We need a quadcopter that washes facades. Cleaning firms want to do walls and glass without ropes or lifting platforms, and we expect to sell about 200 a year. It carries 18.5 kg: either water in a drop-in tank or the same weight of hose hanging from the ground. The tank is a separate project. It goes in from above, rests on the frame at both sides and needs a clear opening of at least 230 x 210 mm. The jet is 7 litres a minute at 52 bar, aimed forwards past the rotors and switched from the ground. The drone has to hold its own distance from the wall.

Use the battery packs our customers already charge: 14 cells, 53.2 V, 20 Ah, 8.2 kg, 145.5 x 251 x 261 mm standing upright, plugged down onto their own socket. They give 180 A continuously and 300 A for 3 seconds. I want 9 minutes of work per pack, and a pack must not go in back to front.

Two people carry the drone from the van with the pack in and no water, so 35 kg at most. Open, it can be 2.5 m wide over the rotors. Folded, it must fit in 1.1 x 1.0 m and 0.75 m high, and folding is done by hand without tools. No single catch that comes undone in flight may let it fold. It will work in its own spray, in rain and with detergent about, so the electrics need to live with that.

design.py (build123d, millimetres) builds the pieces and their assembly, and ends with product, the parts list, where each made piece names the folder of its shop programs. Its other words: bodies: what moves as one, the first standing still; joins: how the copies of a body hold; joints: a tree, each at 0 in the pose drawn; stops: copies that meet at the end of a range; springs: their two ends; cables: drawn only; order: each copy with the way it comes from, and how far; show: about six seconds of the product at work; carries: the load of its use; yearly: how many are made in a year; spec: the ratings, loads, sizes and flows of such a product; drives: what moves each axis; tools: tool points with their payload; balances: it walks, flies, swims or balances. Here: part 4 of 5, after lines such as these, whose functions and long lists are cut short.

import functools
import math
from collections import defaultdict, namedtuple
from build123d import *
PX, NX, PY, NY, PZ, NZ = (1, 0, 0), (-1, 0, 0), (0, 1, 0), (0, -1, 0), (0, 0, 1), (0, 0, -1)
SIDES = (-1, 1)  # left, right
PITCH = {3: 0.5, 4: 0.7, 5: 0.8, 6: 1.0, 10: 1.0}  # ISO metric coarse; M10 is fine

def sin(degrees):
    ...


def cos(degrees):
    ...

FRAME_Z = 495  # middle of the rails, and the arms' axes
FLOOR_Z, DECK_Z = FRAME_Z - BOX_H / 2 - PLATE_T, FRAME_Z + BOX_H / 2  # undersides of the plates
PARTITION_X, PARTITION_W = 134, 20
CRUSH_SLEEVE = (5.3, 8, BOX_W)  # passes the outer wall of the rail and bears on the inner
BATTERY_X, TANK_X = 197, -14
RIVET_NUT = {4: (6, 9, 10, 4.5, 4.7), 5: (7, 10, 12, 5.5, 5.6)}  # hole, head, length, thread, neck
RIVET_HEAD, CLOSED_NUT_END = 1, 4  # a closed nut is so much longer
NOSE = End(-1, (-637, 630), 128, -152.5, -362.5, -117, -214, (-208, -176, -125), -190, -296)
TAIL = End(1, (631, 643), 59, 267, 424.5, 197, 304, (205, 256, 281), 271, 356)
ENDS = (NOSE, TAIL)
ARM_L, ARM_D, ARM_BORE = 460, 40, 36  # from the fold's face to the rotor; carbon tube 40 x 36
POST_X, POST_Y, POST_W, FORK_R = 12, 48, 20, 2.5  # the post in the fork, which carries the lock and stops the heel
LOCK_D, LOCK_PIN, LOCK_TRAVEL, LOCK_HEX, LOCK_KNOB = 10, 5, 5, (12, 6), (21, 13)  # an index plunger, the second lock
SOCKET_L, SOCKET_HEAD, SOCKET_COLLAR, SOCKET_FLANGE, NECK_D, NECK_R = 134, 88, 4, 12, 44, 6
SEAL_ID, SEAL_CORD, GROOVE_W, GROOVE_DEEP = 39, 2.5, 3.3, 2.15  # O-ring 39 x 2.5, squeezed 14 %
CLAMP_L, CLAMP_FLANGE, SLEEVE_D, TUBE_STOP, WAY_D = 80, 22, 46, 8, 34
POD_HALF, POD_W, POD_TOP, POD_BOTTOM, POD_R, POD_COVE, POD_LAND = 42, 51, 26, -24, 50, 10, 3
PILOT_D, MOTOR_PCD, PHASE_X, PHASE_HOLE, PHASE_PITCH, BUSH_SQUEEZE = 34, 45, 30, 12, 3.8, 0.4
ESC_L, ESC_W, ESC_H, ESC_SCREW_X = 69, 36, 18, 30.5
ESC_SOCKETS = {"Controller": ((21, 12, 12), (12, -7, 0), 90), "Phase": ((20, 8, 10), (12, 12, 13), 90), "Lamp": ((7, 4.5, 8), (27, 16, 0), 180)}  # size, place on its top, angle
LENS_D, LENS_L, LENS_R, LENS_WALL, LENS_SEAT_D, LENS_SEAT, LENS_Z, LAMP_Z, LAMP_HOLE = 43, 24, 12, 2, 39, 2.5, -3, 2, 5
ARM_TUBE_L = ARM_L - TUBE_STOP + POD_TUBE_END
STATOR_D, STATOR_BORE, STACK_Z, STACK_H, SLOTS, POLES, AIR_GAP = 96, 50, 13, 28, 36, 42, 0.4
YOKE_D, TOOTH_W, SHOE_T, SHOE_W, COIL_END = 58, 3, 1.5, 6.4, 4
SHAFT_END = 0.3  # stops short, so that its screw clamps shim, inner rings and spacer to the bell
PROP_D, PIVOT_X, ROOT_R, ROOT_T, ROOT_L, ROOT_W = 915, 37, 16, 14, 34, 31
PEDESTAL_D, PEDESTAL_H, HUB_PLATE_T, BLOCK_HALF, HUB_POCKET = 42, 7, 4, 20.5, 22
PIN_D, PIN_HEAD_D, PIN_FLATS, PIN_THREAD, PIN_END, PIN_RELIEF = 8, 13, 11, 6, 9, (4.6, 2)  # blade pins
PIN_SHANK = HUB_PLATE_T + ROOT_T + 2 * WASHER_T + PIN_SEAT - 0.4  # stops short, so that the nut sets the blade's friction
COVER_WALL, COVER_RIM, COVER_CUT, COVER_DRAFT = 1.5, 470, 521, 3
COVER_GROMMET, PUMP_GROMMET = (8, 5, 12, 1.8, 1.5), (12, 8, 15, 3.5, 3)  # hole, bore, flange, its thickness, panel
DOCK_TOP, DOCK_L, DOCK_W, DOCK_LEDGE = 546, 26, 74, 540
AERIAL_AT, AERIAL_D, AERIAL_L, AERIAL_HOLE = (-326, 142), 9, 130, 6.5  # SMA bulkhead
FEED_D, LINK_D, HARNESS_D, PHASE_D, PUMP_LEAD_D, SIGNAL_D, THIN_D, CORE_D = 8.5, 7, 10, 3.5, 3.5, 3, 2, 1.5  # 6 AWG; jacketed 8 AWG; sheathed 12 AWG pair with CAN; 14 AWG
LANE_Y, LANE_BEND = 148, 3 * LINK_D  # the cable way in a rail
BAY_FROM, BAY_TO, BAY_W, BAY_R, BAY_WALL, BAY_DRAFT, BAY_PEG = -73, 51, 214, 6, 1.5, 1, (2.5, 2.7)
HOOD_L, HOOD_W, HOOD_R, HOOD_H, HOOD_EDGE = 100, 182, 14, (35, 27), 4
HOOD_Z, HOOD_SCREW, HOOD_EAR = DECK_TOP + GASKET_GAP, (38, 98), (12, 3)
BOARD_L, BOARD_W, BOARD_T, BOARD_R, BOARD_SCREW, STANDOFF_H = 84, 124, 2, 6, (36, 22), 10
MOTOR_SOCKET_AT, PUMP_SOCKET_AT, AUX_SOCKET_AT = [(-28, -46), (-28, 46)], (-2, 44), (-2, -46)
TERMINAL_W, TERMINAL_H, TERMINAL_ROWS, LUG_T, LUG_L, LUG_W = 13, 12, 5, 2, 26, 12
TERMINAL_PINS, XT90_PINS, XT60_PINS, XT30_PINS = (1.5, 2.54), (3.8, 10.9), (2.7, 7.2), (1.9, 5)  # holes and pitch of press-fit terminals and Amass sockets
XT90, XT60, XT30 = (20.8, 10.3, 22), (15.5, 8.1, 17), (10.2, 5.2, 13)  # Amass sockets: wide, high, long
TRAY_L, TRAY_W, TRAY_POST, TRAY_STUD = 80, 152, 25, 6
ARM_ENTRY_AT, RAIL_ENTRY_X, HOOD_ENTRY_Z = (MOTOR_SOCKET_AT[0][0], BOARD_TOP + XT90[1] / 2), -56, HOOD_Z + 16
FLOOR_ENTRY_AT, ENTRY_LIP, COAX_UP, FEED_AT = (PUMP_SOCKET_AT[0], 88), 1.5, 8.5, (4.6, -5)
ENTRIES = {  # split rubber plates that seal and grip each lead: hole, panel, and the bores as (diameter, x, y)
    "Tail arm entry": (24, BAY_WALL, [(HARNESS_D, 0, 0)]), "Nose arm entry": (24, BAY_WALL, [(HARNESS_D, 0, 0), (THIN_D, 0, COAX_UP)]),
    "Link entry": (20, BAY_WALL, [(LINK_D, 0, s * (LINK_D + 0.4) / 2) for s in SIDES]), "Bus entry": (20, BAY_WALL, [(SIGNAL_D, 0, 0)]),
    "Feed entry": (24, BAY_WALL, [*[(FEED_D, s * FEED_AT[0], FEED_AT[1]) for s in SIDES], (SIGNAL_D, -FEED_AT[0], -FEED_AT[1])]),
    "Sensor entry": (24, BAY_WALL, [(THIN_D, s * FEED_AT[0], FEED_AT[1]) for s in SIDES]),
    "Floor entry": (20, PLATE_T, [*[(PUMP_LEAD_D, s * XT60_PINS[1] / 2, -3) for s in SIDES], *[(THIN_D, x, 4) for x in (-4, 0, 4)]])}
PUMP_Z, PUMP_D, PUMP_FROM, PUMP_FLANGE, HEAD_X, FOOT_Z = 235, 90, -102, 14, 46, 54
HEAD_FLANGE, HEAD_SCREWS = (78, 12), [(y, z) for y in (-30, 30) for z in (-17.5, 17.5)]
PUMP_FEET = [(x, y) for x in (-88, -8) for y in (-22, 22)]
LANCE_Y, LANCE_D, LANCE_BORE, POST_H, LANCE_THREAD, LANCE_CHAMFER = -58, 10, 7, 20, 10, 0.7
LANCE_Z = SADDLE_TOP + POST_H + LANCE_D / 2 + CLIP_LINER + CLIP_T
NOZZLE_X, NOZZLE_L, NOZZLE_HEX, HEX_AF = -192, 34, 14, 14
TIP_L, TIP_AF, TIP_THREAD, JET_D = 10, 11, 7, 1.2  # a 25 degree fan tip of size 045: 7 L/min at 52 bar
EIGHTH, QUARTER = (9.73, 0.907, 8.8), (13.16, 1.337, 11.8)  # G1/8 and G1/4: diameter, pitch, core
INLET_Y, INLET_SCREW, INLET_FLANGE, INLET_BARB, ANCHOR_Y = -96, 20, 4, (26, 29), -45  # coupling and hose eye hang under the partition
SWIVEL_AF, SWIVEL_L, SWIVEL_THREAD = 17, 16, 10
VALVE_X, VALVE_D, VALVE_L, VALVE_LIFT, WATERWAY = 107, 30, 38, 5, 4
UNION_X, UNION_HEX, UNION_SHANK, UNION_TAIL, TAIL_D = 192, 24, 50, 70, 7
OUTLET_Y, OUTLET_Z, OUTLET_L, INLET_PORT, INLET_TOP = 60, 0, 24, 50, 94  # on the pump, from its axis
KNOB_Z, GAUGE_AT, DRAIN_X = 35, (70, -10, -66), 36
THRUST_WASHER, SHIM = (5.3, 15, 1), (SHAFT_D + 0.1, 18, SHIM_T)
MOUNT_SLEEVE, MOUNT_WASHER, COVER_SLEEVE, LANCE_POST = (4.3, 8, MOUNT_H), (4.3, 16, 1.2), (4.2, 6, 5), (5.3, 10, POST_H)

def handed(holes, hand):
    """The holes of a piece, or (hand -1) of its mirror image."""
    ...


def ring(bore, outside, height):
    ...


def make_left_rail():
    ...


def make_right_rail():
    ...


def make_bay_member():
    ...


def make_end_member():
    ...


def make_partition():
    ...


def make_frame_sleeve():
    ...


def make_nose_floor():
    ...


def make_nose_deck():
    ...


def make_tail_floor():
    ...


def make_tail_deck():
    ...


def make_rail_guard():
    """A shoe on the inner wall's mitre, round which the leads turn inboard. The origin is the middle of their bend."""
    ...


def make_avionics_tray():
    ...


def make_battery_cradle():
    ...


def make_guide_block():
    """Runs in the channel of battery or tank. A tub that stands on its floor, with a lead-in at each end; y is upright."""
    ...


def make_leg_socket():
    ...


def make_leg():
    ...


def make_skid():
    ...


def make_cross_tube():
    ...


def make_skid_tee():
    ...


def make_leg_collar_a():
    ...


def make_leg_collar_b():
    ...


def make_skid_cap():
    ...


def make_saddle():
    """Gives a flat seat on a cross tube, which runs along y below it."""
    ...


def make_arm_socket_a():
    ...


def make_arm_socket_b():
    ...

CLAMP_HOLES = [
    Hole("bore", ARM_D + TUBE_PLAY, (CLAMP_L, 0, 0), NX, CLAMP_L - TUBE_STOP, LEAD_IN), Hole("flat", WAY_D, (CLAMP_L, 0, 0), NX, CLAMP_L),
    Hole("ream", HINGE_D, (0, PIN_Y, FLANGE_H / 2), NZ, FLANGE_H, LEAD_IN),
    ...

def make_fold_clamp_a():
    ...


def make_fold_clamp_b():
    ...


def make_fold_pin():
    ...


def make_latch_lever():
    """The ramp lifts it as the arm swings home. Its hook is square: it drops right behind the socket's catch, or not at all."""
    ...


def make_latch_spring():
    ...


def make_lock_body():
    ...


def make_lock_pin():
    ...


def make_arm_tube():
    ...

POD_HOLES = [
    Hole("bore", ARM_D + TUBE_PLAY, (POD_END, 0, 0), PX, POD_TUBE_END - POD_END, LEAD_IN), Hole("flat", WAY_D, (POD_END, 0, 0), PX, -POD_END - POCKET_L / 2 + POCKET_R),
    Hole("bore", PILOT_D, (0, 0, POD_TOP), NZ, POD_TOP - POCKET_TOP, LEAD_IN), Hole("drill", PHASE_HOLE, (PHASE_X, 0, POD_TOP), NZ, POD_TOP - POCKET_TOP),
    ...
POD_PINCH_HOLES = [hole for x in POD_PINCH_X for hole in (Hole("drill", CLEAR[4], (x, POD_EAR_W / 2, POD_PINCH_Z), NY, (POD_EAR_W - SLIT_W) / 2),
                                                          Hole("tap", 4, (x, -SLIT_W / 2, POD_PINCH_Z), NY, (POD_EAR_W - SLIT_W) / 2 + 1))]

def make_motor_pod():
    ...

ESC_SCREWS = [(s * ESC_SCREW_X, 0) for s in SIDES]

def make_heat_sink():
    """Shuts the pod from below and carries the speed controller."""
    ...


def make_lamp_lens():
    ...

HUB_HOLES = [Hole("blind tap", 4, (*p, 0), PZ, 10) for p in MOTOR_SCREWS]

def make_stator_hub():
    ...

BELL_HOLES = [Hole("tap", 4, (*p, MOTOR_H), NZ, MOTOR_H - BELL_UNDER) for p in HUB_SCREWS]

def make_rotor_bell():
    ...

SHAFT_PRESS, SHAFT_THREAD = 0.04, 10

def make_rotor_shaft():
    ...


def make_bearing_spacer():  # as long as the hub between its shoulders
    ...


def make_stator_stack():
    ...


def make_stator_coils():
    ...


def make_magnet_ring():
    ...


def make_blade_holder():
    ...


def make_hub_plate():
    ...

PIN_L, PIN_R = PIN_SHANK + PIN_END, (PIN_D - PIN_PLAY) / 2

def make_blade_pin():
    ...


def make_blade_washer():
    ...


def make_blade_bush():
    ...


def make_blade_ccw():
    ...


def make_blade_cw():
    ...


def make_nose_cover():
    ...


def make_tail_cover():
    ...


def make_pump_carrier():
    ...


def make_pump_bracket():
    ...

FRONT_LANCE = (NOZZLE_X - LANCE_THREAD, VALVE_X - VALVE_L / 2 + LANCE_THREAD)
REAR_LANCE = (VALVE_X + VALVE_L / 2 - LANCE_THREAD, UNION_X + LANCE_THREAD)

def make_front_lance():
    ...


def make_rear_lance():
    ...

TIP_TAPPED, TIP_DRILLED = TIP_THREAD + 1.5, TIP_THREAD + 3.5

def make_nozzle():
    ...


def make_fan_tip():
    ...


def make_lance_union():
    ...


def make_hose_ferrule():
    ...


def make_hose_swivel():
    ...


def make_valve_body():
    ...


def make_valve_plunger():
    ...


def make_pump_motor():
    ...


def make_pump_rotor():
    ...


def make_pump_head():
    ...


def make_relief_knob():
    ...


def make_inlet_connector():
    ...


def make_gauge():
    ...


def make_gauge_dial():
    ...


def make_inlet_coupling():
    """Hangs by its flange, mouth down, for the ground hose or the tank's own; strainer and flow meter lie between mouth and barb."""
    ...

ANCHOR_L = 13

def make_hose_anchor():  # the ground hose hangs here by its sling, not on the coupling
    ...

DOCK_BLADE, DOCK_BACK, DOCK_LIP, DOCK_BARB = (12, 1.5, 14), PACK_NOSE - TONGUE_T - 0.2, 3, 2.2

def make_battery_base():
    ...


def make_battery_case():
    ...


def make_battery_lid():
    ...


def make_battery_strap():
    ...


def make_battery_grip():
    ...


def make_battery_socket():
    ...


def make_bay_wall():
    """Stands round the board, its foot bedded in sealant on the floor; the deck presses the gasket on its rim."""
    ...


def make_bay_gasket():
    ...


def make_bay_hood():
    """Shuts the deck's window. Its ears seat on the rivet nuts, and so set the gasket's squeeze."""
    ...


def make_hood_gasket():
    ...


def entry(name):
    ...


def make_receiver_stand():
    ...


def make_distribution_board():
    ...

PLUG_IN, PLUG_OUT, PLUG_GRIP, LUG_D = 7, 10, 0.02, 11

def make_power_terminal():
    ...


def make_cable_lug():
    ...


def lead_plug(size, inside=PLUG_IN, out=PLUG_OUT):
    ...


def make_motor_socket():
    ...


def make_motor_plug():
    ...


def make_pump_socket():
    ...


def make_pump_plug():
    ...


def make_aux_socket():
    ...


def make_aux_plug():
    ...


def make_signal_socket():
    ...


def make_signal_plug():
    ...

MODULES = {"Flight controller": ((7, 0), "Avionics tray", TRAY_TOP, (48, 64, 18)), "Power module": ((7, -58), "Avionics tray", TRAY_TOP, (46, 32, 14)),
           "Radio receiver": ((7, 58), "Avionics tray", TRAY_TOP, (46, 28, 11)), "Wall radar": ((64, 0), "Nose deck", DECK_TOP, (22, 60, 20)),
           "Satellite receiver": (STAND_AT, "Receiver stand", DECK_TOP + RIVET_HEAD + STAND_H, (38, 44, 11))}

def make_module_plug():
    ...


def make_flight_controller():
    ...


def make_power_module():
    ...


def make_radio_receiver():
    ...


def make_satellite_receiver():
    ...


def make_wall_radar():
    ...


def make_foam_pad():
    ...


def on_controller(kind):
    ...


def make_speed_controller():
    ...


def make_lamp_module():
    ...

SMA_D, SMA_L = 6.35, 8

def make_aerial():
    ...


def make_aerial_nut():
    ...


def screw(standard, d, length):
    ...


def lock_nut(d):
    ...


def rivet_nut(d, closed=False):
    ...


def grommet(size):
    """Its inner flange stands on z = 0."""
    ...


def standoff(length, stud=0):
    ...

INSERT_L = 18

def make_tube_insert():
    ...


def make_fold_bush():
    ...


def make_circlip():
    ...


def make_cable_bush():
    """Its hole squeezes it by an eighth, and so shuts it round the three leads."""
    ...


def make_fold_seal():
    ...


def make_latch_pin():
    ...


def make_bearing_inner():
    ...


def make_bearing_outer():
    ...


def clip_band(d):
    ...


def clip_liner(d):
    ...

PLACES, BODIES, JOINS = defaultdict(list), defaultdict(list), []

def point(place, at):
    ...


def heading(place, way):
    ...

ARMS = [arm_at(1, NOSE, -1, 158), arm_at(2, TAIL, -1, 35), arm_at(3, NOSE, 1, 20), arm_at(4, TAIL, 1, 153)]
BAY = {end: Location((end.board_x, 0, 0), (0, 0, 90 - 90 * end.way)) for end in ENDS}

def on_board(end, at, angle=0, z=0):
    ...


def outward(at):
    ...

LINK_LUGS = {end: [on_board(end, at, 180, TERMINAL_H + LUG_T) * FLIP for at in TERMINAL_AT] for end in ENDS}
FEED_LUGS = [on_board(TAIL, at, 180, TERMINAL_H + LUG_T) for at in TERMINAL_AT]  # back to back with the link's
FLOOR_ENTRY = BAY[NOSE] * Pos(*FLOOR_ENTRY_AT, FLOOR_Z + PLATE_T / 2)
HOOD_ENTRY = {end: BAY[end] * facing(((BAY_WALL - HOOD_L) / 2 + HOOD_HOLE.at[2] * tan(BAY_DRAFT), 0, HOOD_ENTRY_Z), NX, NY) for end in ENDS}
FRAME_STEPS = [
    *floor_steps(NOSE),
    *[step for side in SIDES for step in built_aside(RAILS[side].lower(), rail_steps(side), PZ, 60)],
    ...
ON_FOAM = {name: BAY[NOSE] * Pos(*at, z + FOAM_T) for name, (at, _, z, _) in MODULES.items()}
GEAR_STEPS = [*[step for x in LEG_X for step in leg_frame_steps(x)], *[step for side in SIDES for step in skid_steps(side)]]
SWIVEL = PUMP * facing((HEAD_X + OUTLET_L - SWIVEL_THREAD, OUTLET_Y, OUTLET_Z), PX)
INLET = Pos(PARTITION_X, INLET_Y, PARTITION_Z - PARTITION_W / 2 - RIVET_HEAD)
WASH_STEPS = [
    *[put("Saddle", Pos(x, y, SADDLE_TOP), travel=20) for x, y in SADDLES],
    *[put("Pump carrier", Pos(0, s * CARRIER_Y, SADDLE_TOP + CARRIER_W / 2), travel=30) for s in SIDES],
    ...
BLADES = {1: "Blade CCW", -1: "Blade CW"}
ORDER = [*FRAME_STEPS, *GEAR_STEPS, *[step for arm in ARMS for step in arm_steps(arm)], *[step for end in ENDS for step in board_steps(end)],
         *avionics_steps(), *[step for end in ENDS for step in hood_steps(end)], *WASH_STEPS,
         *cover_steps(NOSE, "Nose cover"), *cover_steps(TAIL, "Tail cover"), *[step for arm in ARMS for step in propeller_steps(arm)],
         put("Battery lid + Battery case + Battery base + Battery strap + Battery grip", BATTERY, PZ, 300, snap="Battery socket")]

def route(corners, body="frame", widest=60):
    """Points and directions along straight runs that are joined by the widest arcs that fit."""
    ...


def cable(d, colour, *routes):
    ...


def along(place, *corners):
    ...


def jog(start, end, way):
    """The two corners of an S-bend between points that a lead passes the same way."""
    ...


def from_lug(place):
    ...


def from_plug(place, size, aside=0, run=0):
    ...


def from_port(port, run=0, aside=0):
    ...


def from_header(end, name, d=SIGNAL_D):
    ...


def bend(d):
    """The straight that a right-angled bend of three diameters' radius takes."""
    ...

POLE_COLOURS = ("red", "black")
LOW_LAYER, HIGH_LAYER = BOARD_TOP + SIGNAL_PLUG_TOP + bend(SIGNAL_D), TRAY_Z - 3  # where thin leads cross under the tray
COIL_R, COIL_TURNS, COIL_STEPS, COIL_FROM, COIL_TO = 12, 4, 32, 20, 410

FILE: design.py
def harness_coil(arm):
    """The sheath is heat-set to a spiral, which pays out the 50 to 70 mm that folding takes, and draws it back."""
    def at(t):
        radius, turn = COIL_R * (1 - cos(180 * t) ** 8), 360 * COIL_TURNS * t
        return Vector(COIL_FROM + (COIL_TO - COIL_FROM) * t, radius * sin(turn), radius * cos(turn))
    return [[f"arm {arm.number}", point(arm.fold, at(t)), heading(arm.fold, (at(t + 0.001) - at(t - 0.001)).normalized())] for t in (k / COIL_STEPS for k in range(COIL_STEPS + 1))]


def arm_cables(arm):
    body, k, seat = f"arm {arm.number}", arm.hand > 0, Pos(0, 0, POD_BOTTOM)
    plug = on_board(arm.end, MOTOR_SOCKET_AT[k], outward(MOTOR_SOCKET_AT[k]))
    start, supply = from_plug(plug, XT90), from_plug(seat * on_controller("Controller"), ESC_SOCKETS["Controller"][0])
    meets = (start[0] - arm.fold.position.X) / cos(arm.end.heading)  # where the run from the plug meets the socket's axis
    in_pod = [(COIL_TO - ARM_L, 0, 0), *jog((COIL_TO - ARM_L, 0, 0), supply, PX), supply]
    cables = [cable(HARNESS_D, "black", route([start, *along(arm.fold, (meets, 0, start[2] - FRAME_Z), (-SOCKET_HEAD, 0, start[2] - FRAME_Z), (-SOCKET_HEAD / 2, 0, 0), (-COIL_FROM, 0, 0))]),
                    harness_coil(arm), route(along(arm.pod, *in_pod), body)[1:]),
              cable(THIN_D, "white", route([*from_header(arm.end, f"arm {'ab'[k]}", THIN_D), *along(plug, *[(0, XT90[2] + PLUG_OUT / 2, XT90[1] + z) for z in (bend(THIN_D), 0)])]))]
    for j in (-1, 0, 1):  # each lead makes a loop over the controller
        x, y, z = from_plug(seat * on_controller("Phase"), ESC_SOCKETS["Phase"][0], -j * PHASE_PITCH)
        down, side, back = (PHASE_X, j * PHASE_PITCH), j * PHASE_PITCH - ESC_W / 2 + 0.5, j * PHASE_PITCH - PHASE_X
        cables.append(cable(PHASE_D, "black", route(along(arm.pod, (*down, POD_TOP + STACK_Z - COIL_END), (*down, z), (x, side, z), (back, side, z), (back, y, z), (x, y, z)), body, bend(PHASE_D))))
    for s, colour in zip(SIDES, POLE_COLOURS):
        aside = s * CORE_D * 0.6
        x, y, z = from_plug(seat * on_controller("Lamp"), ESC_SOCKETS["Lamp"][0], aside)
        side, back = aside - ESC_W / 2, aside + PHASE_X / 2
        cables.append(cable(CORE_D, colour, route(along(arm.pod, (x, y, z), (x, side, z), (back, side, LAMP_Z), (back, -aside, LAMP_Z), (POD_HALF - LENS_SEAT, -aside, LAMP_Z)), body)))
    return cables


def to_rail(end, y, side, z):
    """Along the bay to its entry, and round the guard into the rail on that side."""
    x = end.board_x + end.way * RAIL_ENTRY_X
    return [(x, y, z), (x, side * LANE_Y, z)]

def supply_cables():
    cables, socket_x = [], BATTERY_X + DOCK_BACK - DOCK_LIP
    bores = [point(HOOD_ENTRY[TAIL], (x, y, 0)) for _, x, y in ENTRIES["Feed entry"][2]]
    for k, colour in enumerate(POLE_COLOURS):
        lug, z = from_lug(FEED_LUGS[k]), FRAME_Z + ENTRIES["Link entry"][2][k][2]
        cables.append(cable(FEED_D, colour, route([lug, *jog(lug, bores[k], NX), (socket_x, *bores[k][1:])])))
        ends = []
        for end in ENDS:
            lug = from_lug(LINK_LUGS[end][k])
            ends.append([lug, *jog(lug, (end.board_x + end.way * (RAIL_ENTRY_X + LANE_BEND), lug[1], z), (-end.way, 0, 0)), *to_rail(end, lug[1], 1, z)])
        under_sleeve = [(PARTITION_X + x, LANE_Y, z - dip) for x, dip in ((-45, 0), (-15, 4), (15, 4), (45, 0))]
        cables.append(cable(LINK_D, colour, route([*ends[0], *under_sleeve, *ends[1][::-1]], widest=LANE_BEND)))
    data, header = (socket_x, 18, DOCK_LEDGE - 3), from_header(TAIL, "controller")
    return [*cables, cable(SIGNAL_D, "white", route([data, *jog((socket_x + 4, *data[1:]), (bores[2][0] - 2, *bores[2][1:]), PX), (header[0][0], *bores[2][1:]), *header[::-1]], widest=12))]


def from_module(name, y, run):
    """Leaves the module's end that faces the tank."""
    length, _, height = MODULES[name][3]
    return along(ON_FOAM[name], (-length / 2, y, height / 2), (-length / 2 - run, y, height / 2))


def avionics_cables():
    nose, level = BAY[NOSE], lambda at, z: (*at[:2], z)
    ends = [[*from_header(end, "trunk"), *along(BAY[end], (RAIL_ENTRY_X, -end.way * 30, LOW_LAYER), (RAIL_ENTRY_X, -end.way * 50, LOW_LAYER)), *to_rail(end, -80, -1, FRAME_Z)] for end in ENDS]
    down = from_port("bus", bend(SIGNAL_D))
    cables = [cable(SIGNAL_D, "grey", route([*ends[0], *ends[1][::-1]], widest=LANE_BEND)),
              cable(SIGNAL_D, "white", route([from_port("bus"), down, level(down, LOW_LAYER), *from_header(NOSE, "controller")[::-1]]))]
    plug = on_board(NOSE, AUX_SOCKET_AT, outward(AUX_SOCKET_AT))
    for s, colour in zip(SIDES, POLE_COLOURS[::-1]):
        up, into = from_plug(plug, XT30, s * XT30_PINS[1] / 2, 11 - 4 * s), from_module("Power module", 3 * s - 2, 11 + s)
        cables.append(cable(THIN_D, colour, route([from_plug(plug, XT30, s * XT30_PINS[1] / 2), up, level(up, LOW_LAYER), level(into[1], LOW_LAYER), *into[::-1]])))
    for link, way, colours in (("power", 1, ("red", "orange", "black", "white")), ("radio", -1, ("orange", "black", "white"))):  # 12 V, 5 V, ground, signal
        for k, colour in enumerate(colours):
            aside = (k - (len(colours) - 1) / 2) * (CORE_D + 0.2)
            run = 8 - way * aside
            cables.append(cable(CORE_D, colour, route([*[from_port(f"{link} in", x, aside) for x in (0, run)], *[from_port(f"{link} out", x, -aside) for x in (run, 0)]], widest=run - 0.5)))
    bores = [point(HOOD_ENTRY[NOSE], (x, y, 0)) for _, x, y in ENTRIES["Sensor entry"][2]]
    satellite, radar = [[from_port(port), *jog(from_port(port), (bore[0] - 2, *bore[1:]), PX)] for port, bore in zip(("satellite", "radar"), bores[::-1])]
    (x, y, z), over = point(ON_FOAM["Satellite receiver"], (0, -MODULES["Satellite receiver"][3][1] / 2, 5)), HOOD_Z + THIN_D + 1
    cables.append(cable(THIN_D, "black", route([*satellite, (x, *bores[1][1:]), (x, y + 14, bores[1][2]), (x, y + 14, z), (x, y, z)], widest=12)))
    (x, y, z), turn = point(ON_FOAM["Wall radar"], (0, MODULES["Wall radar"][3][1] / 2, 8)), bores[0][0] + 10
    cables.append(cable(THIN_D, "black", route([*radar, (turn, *bores[0][1:]), (turn, bores[0][1], over + HOOD_H[0] + 1), (x, y - 8, over + HOOD_H[1] - 1), (x, y - 8, z), (x, y, z)], widest=8)))
    for side in SIDES:
        start, (x, z) = from_module("Radio receiver", 2 + 3 * side, 11), (ARM_ENTRY_AT[0], ARM_ENTRY_AT[1] + COAX_UP)
        cross = along(nose, *[(-TRAY_L / 2 - 4, y, HIGH_LAYER) for y in (MODULES["Radio receiver"][0][1], -66)]) if side < 0 else along(nose, (x, 80, HIGH_LAYER))
        aerial = (AERIAL_AT[0], -side * AERIAL_AT[1])
        cables.append(cable(THIN_D, "grey", route([*start, level(start[1], HIGH_LAYER), *cross, *along(nose, (x, side * (BAY_W / 2 - 14), z), (x, side * (BAY_W / 2 + 12), z)),
                                                   (*aerial, z), (*aerial, FLOOR_Z + SMA_L)], widest=10)))
    return cables


def wash_cables():
    cables, plug = [], on_board(NOSE, PUMP_SOCKET_AT)
    bores = [point(FLOOR_ENTRY, (x, y, 0)) for _, x, y in ENTRIES["Floor entry"][2]]
    for s, (x, y, _) in zip(SIDES, bores):
        start, aside = from_plug(plug, XT60, s * XT60_PINS[1] / 2), -s * (PUMP_LEAD_D + 0.8) / 2
        cables.append(cable(PUMP_LEAD_D, "black", route([start, (x, y, start[2]), (x, y, COVER_RIM - 16 + 2 * aside), (-206, y, 432 + 2 * aside), (-140 + aside, -10, 312 + aside),
                                                         (-128 + aside, 0, PUMP_Z + 30 + aside), (PUMP_FROM, 0, PUMP_Z + 30 + aside)], widest=28)))
    under_rail, meter = FLOOR_Z - 8, point(INLET, (0, -10, -40))
    ends = {"valve": ("brown", [(-229, -136, 376), (-168, -128, 432), (-110, -130, under_rail), (VALVE_X - 8, -130, under_rail), (VALVE_X, -100, 340),
                                (VALVE_X, LANCE_Y, LANCE_Z + 50), (VALVE_X, LANCE_Y, LANCE_Z + VALVE_D / 2)]),
            "flow": ("grey", [(-204, -122, 418), (-168, -122, 440), (-110, -125, under_rail), (VALVE_X - 20, -125, under_rail), (meter[0], -125, meter[2]), meter]),
            "pump": ("black", [(-206, -94, 425), (-140, -18, 312), (-128, -7, PUMP_Z + 30), (PUMP_FROM, -7, PUMP_Z + 30)])}
    for (port, (colour, rest)), (x, y, _), drop in zip(ends.items(), bores[2:], (462, 452, 440)):
        down = from_port(port, bend(THIN_D))
        cables.append(cable(THIN_D, colour, route([from_port(port), down, (*down[:2], LOW_LAYER), (x, down[1], LOW_LAYER), (x, y, LOW_LAYER), (x, y, drop), *rest], widest=28)))
    outlet, barb = point(SWIVEL, (0, 0, SWIVEL_L + UNION_TAIL - UNION_SHANK)), point(INLET, (-INLET_BARB[0], 0, -INLET_BARB[1]))
    return [*cables,
            cable(12, "#2f6f9f", route([(HEAD_X, 0, PUMP_Z + INLET_TOP), (HEAD_X, 0, 352), (HEAD_X + 14, *barb[1:]), barb])),
            cable(11, "black", route([outlet, (130, OUTLET_Y, outlet[2]), (250, 70, 300), (326, 62, 305), (330, LANCE_Y, LANCE_Z), (UNION_X + UNION_TAIL, LANCE_Y, LANCE_Z)]))]


CABLES = [*supply_cables(), *[lead for arm in ARMS for lead in arm_cables(arm)], *avionics_cables(), *wash_cables()]

if __name__ == "__main__":
    assembly = Compound(children=[
        PLACES["Nose floor"][0] * make_nose_floor(),  # Nose floor-1
        PLACES["Left rail"][0] * make_left_rail(),  # Left rail-1
        PLACES["Right rail"][0] * make_right_rail(),  # Right rail-1
        PLACES["Tail floor"][0] * make_tail_floor(),  # Tail floor-1
        *[place * piece for piece in [make_rail_guard()] for place in PLACES["Rail guard"]],  # Rail guard
        *[place * piece for piece in [make_bay_wall()] for place in PLACES["Bay wall"]],  # Bay wall
        *[place * piece for piece in [make_bay_gasket()] for place in PLACES["Bay gasket"]],  # Bay gasket
        *[place * piece for piece in [make_bay_member()] for place in PLACES["Bay member"]],  # Bay member
        *[place * piece for piece in [make_end_member()] for place in PLACES["End member"]],  # End member
        PLACES["Partition"][0] * make_partition(),  # Partition-1
        *[place * piece for piece in [make_tube_insert()] for place in PLACES["Tube insert"]],  # Tube insert
        *[place * piece for piece in [make_frame_sleeve()] for place in PLACES["Frame sleeve"]],  # Frame sleeve
        *[place * piece for piece in [make_arm_socket_a()] for place in PLACES["Arm socket A"]],  # Arm socket A
        *[place * piece for piece in [make_fold_bush()] for place in PLACES["Fold bush"]],  # Fold bush
        *[place * piece for piece in [make_fold_seal()] for place in PLACES["Fold seal"]],  # Fold seal
        *[place * piece for piece in [make_arm_socket_b()] for place in PLACES["Arm socket B"]],  # Arm socket B
        *[place * piece for piece in [make_aerial()] for place in PLACES["Aerial"]],  # Aerial
        *[place * piece for piece in [make_aerial_nut()] for place in PLACES["Aerial nut"]],  # Aerial nut
        *[place * piece for piece in [make_distribution_board()] for place in PLACES["Distribution board"]],  # Distribution board
        *[place * piece for piece in [make_power_terminal()] for place in PLACES["Power terminal"]],  # Power terminal
        *[place * piece for piece in [make_motor_socket()] for place in PLACES["Motor socket"]],  # Motor socket
        *[place * piece for piece in [make_pump_socket()] for place in PLACES["Pump socket"]],  # Pump socket
        *[place * piece for piece in [make_aux_socket()] for place in PLACES["Aux socket"]],  # Aux socket
        *[place * piece for piece in [make_signal_socket()] for place in PLACES["Signal socket"]],  # Signal socket
        *[place * piece for piece in [make_cable_lug()] for place in PLACES["Cable lug"]],  # Cable lug
        *[place * piece for piece in [make_motor_plug()] for place in PLACES["Motor plug"]],  # Motor plug
        PLACES["Pump plug"][0] * make_pump_plug(),  # Pump plug-1
        PLACES["Aux plug"][0] * make_aux_plug(),  # Aux plug-1
        *[place * piece for piece in [make_signal_plug()] for place in PLACES["Signal plug"]],  # Signal plug
        PLACES["Nose deck"][0] * make_nose_deck(),  # Nose deck-1
        PLACES["Tail deck"][0] * make_tail_deck(),  # Tail deck-1
        PLACES["Battery socket"][0] * make_battery_socket(),  # Battery socket-1
        PLACES["Battery cradle"][0] * make_battery_cradle(),  # Battery cradle-1
        *[place * piece for piece in [make_guide_block()] for place in PLACES["Guide block"]],  # Guide block
        PLACES["Avionics tray"][0] * make_avionics_tray(),  # Avionics tray-1
        *[place * piece for piece in [make_foam_pad()] for place in PLACES["Foam pad"]],  # Foam pad
        PLACES["Flight controller"][0] * make_flight_controller(),  # Flight controller-1
        PLACES["Power module"][0] * make_power_module(),  # Power module-1
        PLACES["Radio receiver"][0] * make_radio_receiver(),  # Radio receiver-1
        PLACES["Satellite receiver"][0] * make_satellite_receiver(),  # Satellite receiver-1
        PLACES["Wall radar"][0] * make_wall_radar(),  # Wall radar-1
        *[place * piece for piece in [make_module_plug()] for place in PLACES["Module plug"]],  # Module plug
        PLACES["Receiver stand"][0] * make_receiver_stand(),  # Receiver stand-1
        *[place * piece for piece in [make_bay_hood()] for place in PLACES["Bay hood"]],  # Bay hood
        *[place * piece for piece in [make_hood_gasket()] for place in PLACES["Hood gasket"]],  # Hood gasket
        *[place * piece for piece in [entry("Tail arm entry")] for place in PLACES["Tail arm entry"]],  # Tail arm entry
        *[place * piece for piece in [entry("Nose arm entry")] for place in PLACES["Nose arm entry"]],  # Nose arm entry
        *[place * piece for piece in [entry("Link entry")] for place in PLACES["Link entry"]],  # Link entry
        *[place * piece for piece in [entry("Bus entry")] for place in PLACES["Bus entry"]],  # Bus entry
        PLACES["Feed entry"][0] * entry("Feed entry"),  # Feed entry-1
        PLACES["Sensor entry"][0] * entry("Sensor entry"),  # Sensor entry-1
        PLACES["Floor entry"][0] * entry("Floor entry"),  # Floor entry-1
        *[place * piece for piece in [make_cross_tube()] for place in PLACES["Cross tube"]],  # Cross tube
        *[place * piece for piece in [make_leg_collar_b()] for place in PLACES["Leg collar B"]],  # Leg collar B
        *[place * piece for piece in [make_leg()] for place in PLACES["Leg"]],  # Leg
        *[place * piece for piece in [make_leg_collar_a()] for place in PLACES["Leg collar A"]],  # Leg collar A
        *[place * piece for piece in [make_leg_socket()] for place in PLACES["Leg socket"]],  # Leg socket
        *[place * piece for piece in [make_skid_tee()] for place in PLACES["Skid tee"]],  # Skid tee
        *[place * piece for piece in [make_skid()] for place in PLACES["Skid"]],  # Skid
        *[place * piece for piece in [make_skid_cap()] for place in PLACES["Skid cap"]],  # Skid cap
        *[place * piece for piece in [make_saddle()] for place in PLACES["Saddle"]],  # Saddle
        *[place * piece for piece in [make_pump_carrier()] for place in PLACES["Pump carrier"]],  # Pump carrier
        PLACES["Valve body"][0] * make_valve_body(),  # Valve body-1
        PLACES["Valve plunger"][0] * make_valve_plunger(),  # Valve plunger-1
        PLACES["Front lance"][0] * make_front_lance(),  # Front lance-1
        PLACES["Rear lance"][0] * make_rear_lance(),  # Rear lance-1
        PLACES["Lance union"][0] * make_lance_union(),  # Lance union-1
        PLACES["Nozzle"][0] * make_nozzle(),  # Nozzle-1
        PLACES["Fan tip"][0] * make_fan_tip(),  # Fan tip-1
        PLACES["Hose swivel"][0] * make_hose_swivel(),  # Hose swivel-1
        *[place * piece for piece in [make_hose_ferrule()] for place in PLACES["Hose ferrule"]],  # Hose ferrule
        PLACES["Pump bracket"][0] * make_pump_bracket(),  # Pump bracket-1
        PLACES["Pump motor"][0] * make_pump_motor(),  # Pump motor-1
        PLACES["Pump rotor"][0] * make_pump_rotor(),  # Pump rotor-1
        PLACES["Pump head"][0] * make_pump_head(),  # Pump head-1
        PLACES["Relief knob"][0] * make_relief_knob(),  # Relief knob-1
        PLACES["Inlet connector"][0] * make_inlet_connector(),  # Inlet connector-1
        PLACES["Gauge"][0] * make_gauge(),  # Gauge-1
        PLACES["Gauge dial"][0] * make_gauge_dial(),  # Gauge dial-1
        PLACES["Inlet coupling"][0] * make_inlet_coupling(),  # Inlet coupling-1
        PLACES["Hose anchor"][0] * make_hose_anchor(),  # Hose anchor-1
        *[place * piece for piece in [make_fold_clamp_a()] for place in PLACES["Fold clamp A"]],  # Fold clamp A
        *[place * piece for piece in [make_arm_tube()] for place in PLACES["Arm tube"]],  # Arm tube
        *[place * piece for piece in [make_motor_pod()] for place in PLACES["Motor pod"]],  # Motor pod
        *[place * piece for piece in [make_cable_bush()] for place in PLACES["Cable bush"]],  # Cable bush
        *[place * piece for piece in [make_stator_hub()] for place in PLACES["Stator hub"]],  # Stator hub
        *[place * piece for piece in [make_stator_stack()] for place in PLACES["Stator stack"]],  # Stator stack
        *[place * piece for piece in [make_stator_coils()] for place in PLACES["Stator coils"]],  # Stator coils
        *[place * piece for piece in [make_bearing_outer()] for place in PLACES["Bearing outer ring"]],  # Bearing outer ring
        *[place * piece for piece in [make_bearing_inner()] for place in PLACES["Bearing inner ring"]],  # Bearing inner ring
        *[place * piece for piece in [make_bearing_spacer()] for place in PLACES["Bearing spacer"]],  # Bearing spacer
        *[place * piece for piece in [make_rotor_bell()] for place in PLACES["Rotor bell"]],  # Rotor bell
        *[place * piece for piece in [make_rotor_shaft()] for place in PLACES["Rotor shaft"]],  # Rotor shaft
        *[place * piece for piece in [make_magnet_ring()] for place in PLACES["Magnet ring"]],  # Magnet ring
        *[place * piece for piece in [make_lamp_module()] for place in PLACES["Lamp module"]],  # Lamp module
        *[place * piece for piece in [make_lamp_lens()] for place in PLACES["Lamp lens"]],  # Lamp lens
        *[place * piece for piece in [make_heat_sink()] for place in PLACES["Heat sink"]],  # Heat sink
        *[place * piece for piece in [make_speed_controller()] for place in PLACES["Speed controller"]],  # Speed controller
        *[place * piece for piece in [lead_plug(ESC_SOCKETS["Controller"][0])] for place in PLACES["Controller plug"]],  # Controller plug
        *[place * piece for piece in [lead_plug(ESC_SOCKETS["Phase"][0])] for place in PLACES["Phase plug"]],  # Phase plug
        *[place * piece for piece in [lead_plug(ESC_SOCKETS["Lamp"][0])] for place in PLACES["Lamp plug"]],  # Lamp plug
        *[place * piece for piece in [make_fold_pin()] for place in PLACES["Fold pin"]],  # Fold pin
        *[place * piece for piece in [make_circlip()] for place in PLACES["Circlip"]],  # Circlip
        *[place * piece for piece in [make_latch_spring()] for place in PLACES["Latch spring"]],  # Latch spring
        *[place * piece for piece in [make_latch_lever()] for place in PLACES["Latch lever"]],  # Latch lever
        *[place * piece for piece in [make_latch_pin()] for place in PLACES["Latch pin"]],  # Latch pin
        *[place * piece for piece in [make_lock_body()] for place in PLACES["Lock body"]],  # Lock body
        *[place * piece for piece in [make_lock_pin()] for place in PLACES["Lock pin"]],  # Lock pin
        *[place * piece for piece in [make_fold_clamp_b()] for place in PLACES["Fold clamp B"]],  # Fold clamp B
        PLACES["Nose cover"][0] * make_nose_cover(),  # Nose cover-1
        PLACES["Tail cover"][0] * make_tail_cover(),  # Tail cover-1
        *[place * piece for piece in [make_blade_holder()] for place in PLACES["Blade holder"]],  # Blade holder
        *[place * piece for piece in [make_blade_washer()] for place in PLACES["Blade washer"]],  # Blade washer
        *[place * piece for piece in [make_blade_cw()] for place in PLACES["Blade CW"]],  # Blade CW
        *[place * piece for piece in [make_blade_bush()] for place in PLACES["Blade bush"]],  # Blade bush
        *[place * piece for piece in [make_hub_plate()] for place in PLACES["Hub plate"]],  # Hub plate
        *[place * piece for piece in [make_blade_pin()] for place in PLACES["Blade pin"]],  # Blade pin
        *[place * piece for piece in [make_blade_ccw()] for place in PLACES["Blade CCW"]],  # Blade CCW
        PLACES["Battery lid"][0] * make_battery_lid(),  # Battery lid-1
        PLACES["Battery case"][0] * make_battery_case(),  # Battery case-1
        PLACES["Battery base"][0] * make_battery_base(),  # Battery base-1
        PLACES["Battery strap"][0] * make_battery_strap(),  # Battery strap-1
        PLACES["Battery grip"][0] * make_battery_grip(),  # Battery grip-1
        *[place * piece for piece in [screw("ISO7380", 3, 6)] for place in PLACES["Button screw M3x6"]],  # Button screw M3x6
        *[place * piece for piece in [screw("ISO7380", 4, 16)] for place in PLACES["Button screw M4x16"]],  # Button screw M4x16
        *[place * piece for piece in [screw("ISO7380", 4, 40)] for place in PLACES["Button screw M4x40"]],  # Button screw M4x40
        *[place * piece for piece in [screw("ISO7380", 5, 10)] for place in PLACES["Button screw M5x10"]],  # Button screw M5x10
        *[place * piece for piece in [screw("ISO7380", 5, 16)] for place in PLACES["Button screw M5x16"]],  # Button screw M5x16
        *[place * piece for piece in [screw("ISO7380", 5, 20)] for place in PLACES["Button screw M5x20"]],  # Button screw M5x20
        *[place * piece for piece in [screw("ISO7380", 5, 40)] for place in PLACES["Button screw M5x40"]],  # Button screw M5x40
        *[place * piece for piece in [screw("ISO7380", 5, 55)] for place in PLACES["Button screw M5x55"]],  # Button screw M5x55
        *[place * piece for piece in [screw("ISO7380", 6, 10)] for place in PLACES["Button screw M6x10"]],  # Button screw M6x10
        *[place * piece for piece in [screw("ISO7380", 6, 12)] for place in PLACES["Button screw M6x12"]],  # Button screw M6x12
        *[place * piece for piece in [screw("ISO4762", 3, 8)] for place in PLACES["Cap screw M3x8"]],  # Cap screw M3x8
        *[place * piece for piece in [screw("ISO4762", 4, 8)] for place in PLACES["Cap screw M4x8"]],  # Cap screw M4x8
        *[place * piece for piece in [screw("ISO4762", 4, 12)] for place in PLACES["Cap screw M4x12"]],  # Cap screw M4x12
        *[place * piece for piece in [screw("ISO4762", 4, 14)] for place in PLACES["Cap screw M4x14"]],  # Cap screw M4x14
        *[place * piece for piece in [screw("ISO4762", 4, 16)] for place in PLACES["Cap screw M4x16"]],  # Cap screw M4x16
        *[place * piece for piece in [screw("ISO4762", 4, 20)] for place in PLACES["Cap screw M4x20"]],  # Cap screw M4x20
        *[place * piece for piece in [screw("ISO4762", 4, 35)] for place in PLACES["Cap screw M4x35"]],  # Cap screw M4x35
        *[place * piece for piece in [screw("ISO4762", 4, 40)] for place in PLACES["Cap screw M4x40"]],  # Cap screw M4x40
        *[place * piece for piece in [screw("ISO4762", 4, 50)] for place in PLACES["Cap screw M4x50"]],  # Cap screw M4x50
        *[place * piece for piece in [screw("ISO4762", 4, 65)] for place in PLACES["Cap screw M4x65"]],  # Cap screw M4x65
        *[place * piece for piece in [screw("ISO4762", 5, 45)] for place in PLACES["Cap screw M5x45"]],  # Cap screw M5x45
        *[place * piece for piece in [screw("ISO4762", 5, 55)] for place in PLACES["Cap screw M5x55"]],  # Cap screw M5x55
        *[place * piece for piece in [ring(*COVER_SLEEVE)] for place in PLACES["Cover sleeve"]],  # Cover sleeve
        *[place * piece for piece in [ring(*CRUSH_SLEEVE)] for place in PLACES["Crush sleeve"]],  # Crush sleeve
        *[place * piece for piece in [grommet(COVER_GROMMET)] for place in PLACES["Grommet 8"]],  # Grommet 8
        *[place * piece for piece in [clip_band(10)] for place in PLACES["Lance clip"]],  # Lance clip
        *[place * piece for piece in [clip_liner(10)] for place in PLACES["Lance clip liner"]],  # Lance clip liner
        *[place * piece for piece in [ring(*LANCE_POST)] for place in PLACES["Lance post"]],  # Lance post
        *[place * piece for piece in [lock_nut(4)] for place in PLACES["Lock nut M4"]],  # Lock nut M4
        *[place * piece for piece in [lock_nut(5)] for place in PLACES["Lock nut M5"]],  # Lock nut M5
        *[place * piece for piece in [lock_nut(6)] for place in PLACES["Lock nut M6"]],  # Lock nut M6
        *[place * piece for piece in [ring(*MOUNT_SLEEVE)] for place in PLACES["Mount sleeve"]],  # Mount sleeve
        *[place * piece for piece in [ring(*MOUNT_WASHER)] for place in PLACES["Mount washer"]],  # Mount washer
        *[place * piece for piece in [grommet(PUMP_GROMMET)] for place in PLACES["Pump grommet"]],  # Pump grommet
        *[place * piece for piece in [rivet_nut(4)] for place in PLACES["Rivet nut M4"]],  # Rivet nut M4
        *[place * piece for piece in [rivet_nut(5)] for place in PLACES["Rivet nut M5"]],  # Rivet nut M5
        *[place * piece for piece in [rivet_nut(4, True)] for place in PLACES["Closed rivet nut M4"]],  # Closed rivet nut M4
        *[place * piece for piece in [ring(*SHIM)] for place in PLACES["Shim"]],  # Shim
        *[place * piece for piece in [standoff(STANDOFF_H)] for place in PLACES["Standoff M3x10"]],  # Standoff M3x10
        *[place * piece for piece in [standoff(TRAY_POST, TRAY_STUD)] for place in PLACES["Standoff M3x25"]],  # Standoff M3x25
        *[place * piece for piece in [ring(*THRUST_WASHER)] for place in PLACES["Thrust washer"]],  # Thrust washer
    ])


# ================================================================ product
def made(name, material, finish, **more):
    return {name: {"folder": name.lower().replace(" ", "_"), "material": material, "finish": finish, **more}}


def bought(name, sold_as, material, finish, grams, **more):
    return {name: {"bought": sold_as, "material": material, "finish": finish, "grams": grams, **more}}


def thread(d, start, end, male=False, pitch=None):
    return {"male": male, "d": d, "pitch": pitch or PITCH[d], "from": list(start), "to": list(end)}


def tapped(holes):
    return [thread(hole.d, hole.at, Vector(hole.at) + Vector(hole.along) * hole.depth) for hole in holes if hole.kind.endswith("tap")]


def lance_threads(ends):
    return [thread(LANCE_D, (x, 0, 0), (x - s * (LANCE_THREAD + 2), 0, 0), True) for s, x in zip(SIDES, ends)]


ALUMINIUM, SHEET, STAINLESS, NYLON, ANODISED = "aluminium 6061-T6", "aluminium 5052-H32", "stainless steel 303", "PA6-GF30", "black anodised"
PIN_STEEL = "stainless steel 420"
PACK = "plug-in lithium battery 14S 53.2 V 20 Ah, 180 A, 300 A for 3 s, with switch, protection, thermistor and current sensor on CAN"
PUMP_MOTOR = "brushless pump motor 53 V 900 W, 3000 rpm, with controller and wobble plate"
SOLENOID, GAUGE = "solenoid valve 12 V 6 W, 100 bar, M10 x 1 ports", "back-entry pressure gauge 40, 0 to 100 bar, G1/8"
STATOR = "frameless outrunner motor stator 96 x 28, 36 slots, 100 rpm/V, 53 V 4200 W"
CLIP, LOCK = "P-clip 10 mm, band 12 wide, rubber-lined steel, M5", "stainless index plunger M10 x 1, pin 5, stroke 5, with spring, without rest position"
G_EIGHTH, G_QUARTER = [dict(d=d, pitch=pitch) for d, pitch, _ in (EIGHTH, QUARTER)]
LANCE_PORT = thread(LANCE_D, (0, 0, 0), (0, 0, LANCE_THREAD + 1))
PIECES = [
    *[made(name, ALUMINIUM, ANODISED) for name in (
        "Left rail", "Right rail", "Bay member", "End member", "Partition", "Avionics tray", "Leg socket", "Leg", "Skid",
        "Cross tube", "Pump carrier", "Arm socket A", "Arm socket B", "Latch lever", "Heat sink", "Blade holder", "Hub plate")],
    *[made(name, ALUMINIUM, ANODISED, threads=tapped(holes)) for name, holes in (
        ("Fold clamp A", CLAMP_HOLES), ("Fold clamp B", handed(CLAMP_HOLES, -1)), ("Motor pod", POD_HOLES + POD_PINCH_HOLES), ("Stator hub", HUB_HOLES), ("Rotor bell", BELL_HOLES))],
    *[made(name, "aluminium 7075-T6", ANODISED) for name in ("Nose floor", "Nose deck", "Tail floor", "Tail deck")],
    *[made(name, ALUMINIUM, "aluminium") for name in ("Frame sleeve", "Bearing spacer")], made("Blade bush", "aluminium 7075-T6", ANODISED), made("Battery cradle", SHEET, ANODISED), made("Pump bracket", SHEET, "aluminium"),
    *[made(name, NYLON, "black plastic") for name in ("Guide block", "Skid tee", "Leg collar A", "Leg collar B", "Saddle")],
    *[made(name, NYLON, "#2c2b30 plastic") for name in BLADES.values()],
    *[made(name, "PA12", "black plastic") for name in ("Rail guard", "Receiver stand")], *[made(name, "PC-ABS V0", "black plastic") for name in ("Bay wall", "Bay hood")],
    *[made(name, "foam", "black foam") for name in ("Bay gasket", "Hood gasket")],
    *[made(name, "ASA", "#10c4de plastic") for name in ("Nose cover", "Tail cover")],
    made("Lamp lens", "PC", "#e6d49a plastic"), made("Skid cap", "rubber EPDM", "black rubber"), made("Blade washer", "acetal (POM)", "black plastic"),
    made("Fold pin", PIN_STEEL, "stainless steel"),
    made("Blade pin", PIN_STEEL, "stainless steel", threads=[thread(PIN_THREAD, (0, 0, -PIN_SHANK - PIN_RELIEF[1]), (0, 0, -PIN_L), True)]),
    made("Rotor shaft", STAINLESS, "stainless steel", threads=[thread(5, (0, 0, SHAFT_END), (0, 0, SHAFT_END + SHAFT_THREAD))]),
    made("Latch spring", "stainless steel 304", "stainless steel"),
    *[made(name, "stainless steel 304", "stainless steel", threads=lance_threads(ends)) for name, ends in (("Front lance", FRONT_LANCE), ("Rear lance", REAR_LANCE))],
    made("Lance union", "brass C360", "brass", threads=[LANCE_PORT]),
    made("Nozzle", "brass C360", "brass", threads=[LANCE_PORT, thread(start=(0, 0, NOZZLE_L), end=(0, 0, NOZZLE_L - TIP_TAPPED), **G_EIGHTH)]),
    made("Distribution board", "FR4", "green plastic"),

    bought("Arm tube", f"carbon fibre tube {ARM_D} x {ARM_BORE} x {ARM_TUBE_L}, cut and drilled", "carbon fibre", "#1c1c1f plastic", 152),
    bought("Stator stack", STATOR, "laminated silicon steel", "steel", 539), bought("Stator coils", STATOR, "copper", "copper", 296),
    bought("Magnet ring", "frameless outrunner motor rotor 104 x 36, 42 magnets", "steel ring with neodymium magnets", "blackened steel", 259),
    *[bought(f"Bearing {name} ring", "sealed deep groove ball bearing 6001-2RS C3, 12 x 28 x 8", "steel", "steel", grams) for name, grams in (("outer", 15), ("inner", 7))],
    bought("Shim", "shim ring 12 x 18 x 1, steel, DIN 988", "steel", "steel", 1.11),
    bought("Thrust washer", "large or penny washer ISO7093 M5, 15 x 1, zinc steel", "zinc steel", "zinc steel", 1.21),
    bought("Speed controller", "potted sensorless speed controller 14S, to 63 V, 120 A, with CAN input, lamp output and sealed sockets", "aluminium", ANODISED, 95, threads=[thread(3, (*p, 0), (*p, 7)) for p in ESC_SCREWS]),
    bought("Controller plug", "sealed plug, two poles of 45 A, 90 A peak, and two signal contacts", "PA6", "black plastic", 8),
    bought("Phase plug", "sealed three-pole motor plug, 45 A, 90 A peak, with crimp contacts that click in", "PA6", "black plastic", 6),
    bought("Lamp plug", "sealed two-pole plug, 2 A", "PA6", "black plastic", 0.5),
    bought("Lamp module", "LED navigation lamp module 12 V 2 W", "aluminium", "white paint", 4),
    bought("Latch pin", "stainless slotted spring pin 4 x 30", "stainless steel", "stainless steel", 1.77),
    bought("Lock body", LOCK, "stainless steel", "blackened steel", 8, threads=[thread(LOCK_D, (0, 0, 0), (0, 0, POST_X - CLAMP_FLANGE), True)]),
    bought("Lock pin", LOCK, "stainless steel", "black plastic", 8),
    bought("Fold bush", "flanged composite bush 10 x 12 x 12, flange 18", "mild steel strip with sintered bronze and PTFE lining", "tin-plated steel", 4.17),
    bought("Circlip", "shaft circlip DIN 471 10 x 1, groove 9.6 x 1.1", "stainless spring steel", "stainless steel", 0.43),
    {"Fold seal": {"bought": f"ORING {SEAL_ID}x{SEAL_CORD}"}},

    bought("Battery lid", PACK, "PC", "#cfcdcd plastic", 500), bought("Battery case", PACK, "aluminium", "#3d5a48 paint", 7150), bought("Battery base", PACK, "PC", "#b9b6bd plastic", 450),
    bought("Battery strap", PACK, "TPU", "#77757a plastic", 60), bought("Battery grip", PACK, "PA6", "black plastic", 40),
    bought("Battery socket", "blade connector socket for plug-in batteries, 63 V 200 A, 300 A for 3 s, with guide pins, CAN contacts and potted leads", "PA6", "black plastic", 90),

    bought("Power terminal", "press-fit power terminal M6, 13 x 13, 25 pins, 250 A", "brass", "tin", 15, threads=[thread(6, (0, 0, TERMINAL_H), (0, 0, 1))]),
    bought("Cable lug", "tubular cable lug 10 to 16 mm2, M6, with heat-shrink sleeve", "copper", "tin", 8),
    bought("Motor socket", "XT90PW board socket, 45 A, 90 A peak", "PA6", "yellow plastic", 9), bought("Motor plug", "XT90 plug, 45 A, 90 A peak", "PA6", "yellow plastic", 8),
    bought("Pump socket", "XT60PW-F board socket, 30 A, 60 A peak", "PA6", "yellow plastic", 4), bought("Pump plug", "XT60 plug, 30 A, 60 A peak", "PA6", "yellow plastic", 3.5),
    bought("Aux socket", "XT30PW-F board socket, 15 A, 30 A peak", "PA6", "yellow plastic", 1.5), bought("Aux plug", "XT30 plug, 15 A, 30 A peak", "PA6", "yellow plastic", 1.2),
    bought("Signal socket", "JST XH header, 3 ways", "PA6", "white plastic", 0.3), bought("Signal plug", "JST XH plug, 3 ways", "PA6", "white plastic", 0.2),
    bought("Module plug", "latching signal plug, to 6 ways, 3 A", "PA6", "white plastic", 0.2),
    bought("Flight controller", "flight controller 5 V 3 W, with gyros, accelerometers and barometer, pump and flow meter ports, and a 12 V input for its radar port and 1 A valve output", "aluminium", ANODISED, 75),
    bought("Power module", "power module, 63 V in, 12 V 3 A and 5 V 3 A out, fused", "aluminium", ANODISED, 38),
    bought("Radio receiver", "radio receiver 2.4 GHz, 5 V 1 W", "ABS", "black plastic", 16),
    bought("Satellite receiver", "satellite receiver with compass, 5 V 1 W, IP67, with potted lead", "ABS", "black plastic", 26),
    bought("Wall radar", "distance radar 24 GHz, 12 V 2 W, IP67, with potted lead", "ABS", "black plastic", 35),
    bought("Foam pad", "double-sided damping foam pad 20 x 26 x 2", "foam", "dark grey foam", 0.3),
    bought("Aerial", "rod aerial 2.4 GHz, 130 long, with SMA bulkhead", "TPU", "#3a3a40 plastic", 12, threads=[thread(SMA_D, (0, 0, 0), (0, 0, SMA_L), True, 0.706)]),
    bought("Aerial nut", "SMA panel nut 1/4-36", "brass", "brass", 0.5, threads=[thread(SMA_D, (0, 0, 0), (0, 0, 2.5), False, 0.706)]),

    bought("Pump motor", PUMP_MOTOR, "aluminium", "black paint", 1020, threads=[thread(4, (*p, FOOT_Z), (*p, FOOT_Z - 12)) for p in PUMP_FEET]
           + [thread(4, (PUMP_FLANGE, *p), (PUMP_FLANGE - 12, *p)) for p in HEAD_SCREWS]),
    bought("Pump head", "three-plunger pump head, 7 L/min at 52 bar, with relief valve and drain", "brass", "brass", 800, threads=[
        thread(start=GAUGE_AT, end=Vector(GAUGE_AT) + Vector(0, 11, 0), **G_EIGHTH), thread(start=(HEAD_X, 0, INLET_PORT), end=(HEAD_X, 0, INLET_PORT - 11), **G_QUARTER),
        thread(start=(HEAD_X + OUTLET_L, OUTLET_Y, OUTLET_Z), end=(HEAD_X + OUTLET_L - SWIVEL_THREAD - 2, OUTLET_Y, OUTLET_Z), male=True, **G_QUARTER),
        thread(8, (HEAD_X, -52, KNOB_Z), (HEAD_X, -64, KNOB_Z), True, 1.25)]),
    bought("Relief knob", "fluted knob 28, M8", "PA6", "#8e3a34 plastic", 12, threads=[thread(8, (HEAD_X, -52, KNOB_Z), (HEAD_X, -66, KNOB_Z), False, 1.25)]),
    bought("Pump rotor", PUMP_MOTOR, "steel", "steel", 410),
    bought("Inlet connector", "hose connector G1/4 with its own O-ring, for 12 mm hose", "acetal (POM)", "black plastic", 22, threads=[thread(start=(0, 0, 0), end=(0, 0, -10), male=True, **G_QUARTER)]),
    bought("Gauge", GAUGE, "stainless steel", "#4a4a4e paint", 70, threads=[thread(start=(0, 0, 0), end=(0, 0, -8), male=True, **G_EIGHTH)]), bought("Gauge dial", GAUGE, "aluminium", "#b4bcbc paint", 1.5),
    bought("Inlet coupling", "flange-mounted quick coupling for 12 mm hose, with strainer and flow meter 5 V", "acetal (POM)", "black plastic", 30),
    bought("Hose anchor", "stainless eye bolt M5 x 13", "stainless steel", "stainless steel", 12, threads=[thread(5, (0, 0, 0), (0, 0, -ANCHOR_L), True)]),
    bought("Fan tip", "fan nozzle 25045, G1/8, hardened stainless steel", "stainless steel 420", "stainless steel", 10, threads=[thread(start=(0, 0, 0), end=(0, 0, -TIP_THREAD), male=True, **G_EIGHTH)]),
    bought("Hose swivel", "hose tail DN6 with G1/4 swivel nut and its own O-ring, 200 bar", "stainless steel", "stainless steel", 22,
           threads=[thread(start=(0, 0, 0), end=(0, 0, SWIVEL_THREAD), **G_QUARTER)]),
    bought("Valve body", SOLENOID, "stainless steel", "black paint", 105,
           threads=[thread(LANCE_D, (s * VALVE_L / 2, 0, 0), (s * (VALVE_L / 2 - LANCE_THREAD - 1), 0, 0)) for s in SIDES]),
    bought("Valve plunger", SOLENOID, "stainless steel", "stainless steel", 3),
    bought("Hose ferrule", "crimp ferrule for DN6 pressure hose", "brass", "brass", 12),
    bought("Lance clip", CLIP, "zinc steel", "zinc steel", 5.4), bought("Lance clip liner", CLIP, "rubber", "black rubber", 1.1, flexible=True),
    bought("Lance post", "aluminium round spacer M5 x 20, plain, outside 10", "aluminium", ANODISED, 3.05),
    bought("Crush sleeve", "aluminium round spacer, bore 5.3, outside 8, 25 long", "aluminium", ANODISED, 1.9),
    bought("Mount sleeve", "aluminium round spacer M4 x 10, plain, outside 8", "aluminium", "aluminium", 0.97),
    bought("Cover sleeve", "stainless spacer sleeve, bore 4.2, outside 6, 5 long", "stainless steel", "stainless steel", 0.57),
    bought("Cable bush", "EPDM sealing bush for a 12 mm hole, three leads of 3.5 mm", "rubber EPDM", "black rubber", 0.5, flexible=True),
    bought("Mount washer", "large or penny washer M4, 16 x 1.2, zinc steel", "zinc steel", "zinc steel", 1.76),

    bought("Grommet 8", "rubber grommet for an 8 mm hole, 8 x 5, 1.5 mm panel", "rubber", "black rubber", 0.5, flexible=True),
    *[bought(name, f"split EPDM cable entry for a {hole} mm hole, {panel} mm panel, leads of {', '.join(str(d) for d, _, _ in bores)} mm", "rubber EPDM", "black rubber", hole / 10, flexible=True)
      for name, (hole, panel, bores) in ENTRIES.items()],
    bought("Pump grommet", "anti-vibration grommet 15 x 10 for a 12 mm hole, 3 mm panel", "rubber", "black rubber", 1.2, flexible=True),
    bought("Tube insert", "threaded insert M5 for tube 20 x 20 x 1.5", "PA6", "black plastic", 8, threads=[thread(5, (0, 0, 0), (0, 0, -INSERT_L))]),
    *[bought(name, f"blind rivet nut M{d}, flat head, {kind}sheet 0.5-3, steel", "zinc steel", "zinc steel", grams, threads=[thread(d, (0, 0, RIVET_NUT[d][3] - RIVET_NUT[d][2]), (0, 0, -RIVET_NUT[d][2] - more))])
      for name, d, kind, more, grams in (("Rivet nut M4", 4, "", 0, 1.38), ("Rivet nut M5", 5, "", 0, 1.96), ("Closed rivet nut M4", 4, "closed end, ", CLOSED_NUT_END - 1, 1.8))],
    bought(f"Standoff M3x{STANDOFF_H}", f"hexagon standoff M3 x {STANDOFF_H}, female-female, 5.5 across flats, brass", "brass", "brass", 1.76,
           threads=[thread(3, (0, 0, z), (0, 0, STANDOFF_H / 2)) for z in (0, STANDOFF_H)]),
    bought(f"Standoff M3x{TRAY_POST}", f"hexagon standoff M3 x {TRAY_POST}, male-female, 5.5 across flats, brass", "brass", "brass", 5.5,
           threads=[thread(3, (0, 0, TRAY_POST), (0, 0, TRAY_POST - TRAY_STUD)), thread(3, (0, 0, 0), (0, 0, -TRAY_STUD), True)]),
    *[{name: {"bought": f"{standard} {name.split()[-1]}", "material": "stainless steel A2", "finish": "blackened steel"}}
      for kind, standard in (("Button screw", "ISO7380"), ("Cap screw", "ISO4762"), ("Lock nut", "ISO10511")) for name in PLACES if name.startswith(kind)]]

BLADE_CORNER = (PIVOT_X - BLOCK_HALF, (PEDESTAL_D / 2 - BLOCK_HALF * (PEDESTAL_D / 2 - ROOT_R) / PIVOT_X) / math.sqrt(1 - ((PEDESTAL_D / 2 - ROOT_R) / PIVOT_X) ** 2))
BLADE_SWING = round(180 - math.degrees(math.atan2(BLADE_CORNER[1], BLADE_CORNER[0]) + math.asin(ROOT_R / math.hypot(*BLADE_CORNER))), 1)
BLADE_PARKED, PARKED_SKEW, FRONT_PARKED, SHOW_TURNS = 88, {NOSE: -3, TAIL: 9}, 118, 1440


def parked(arm):
    """The rotor stands across the arm, with both blades laid back along it."""
    turn = (arm.side * (arm.end.heading - PARKED_SKEW[arm.end]) + 90 - arm.blade_angle) % 360
    return {f"rotor {arm.number}": arm.spin * turn % 360, f"blade {arm.number}a": BLADE_PARKED, f"blade {arm.number}b": -BLADE_PARKED}
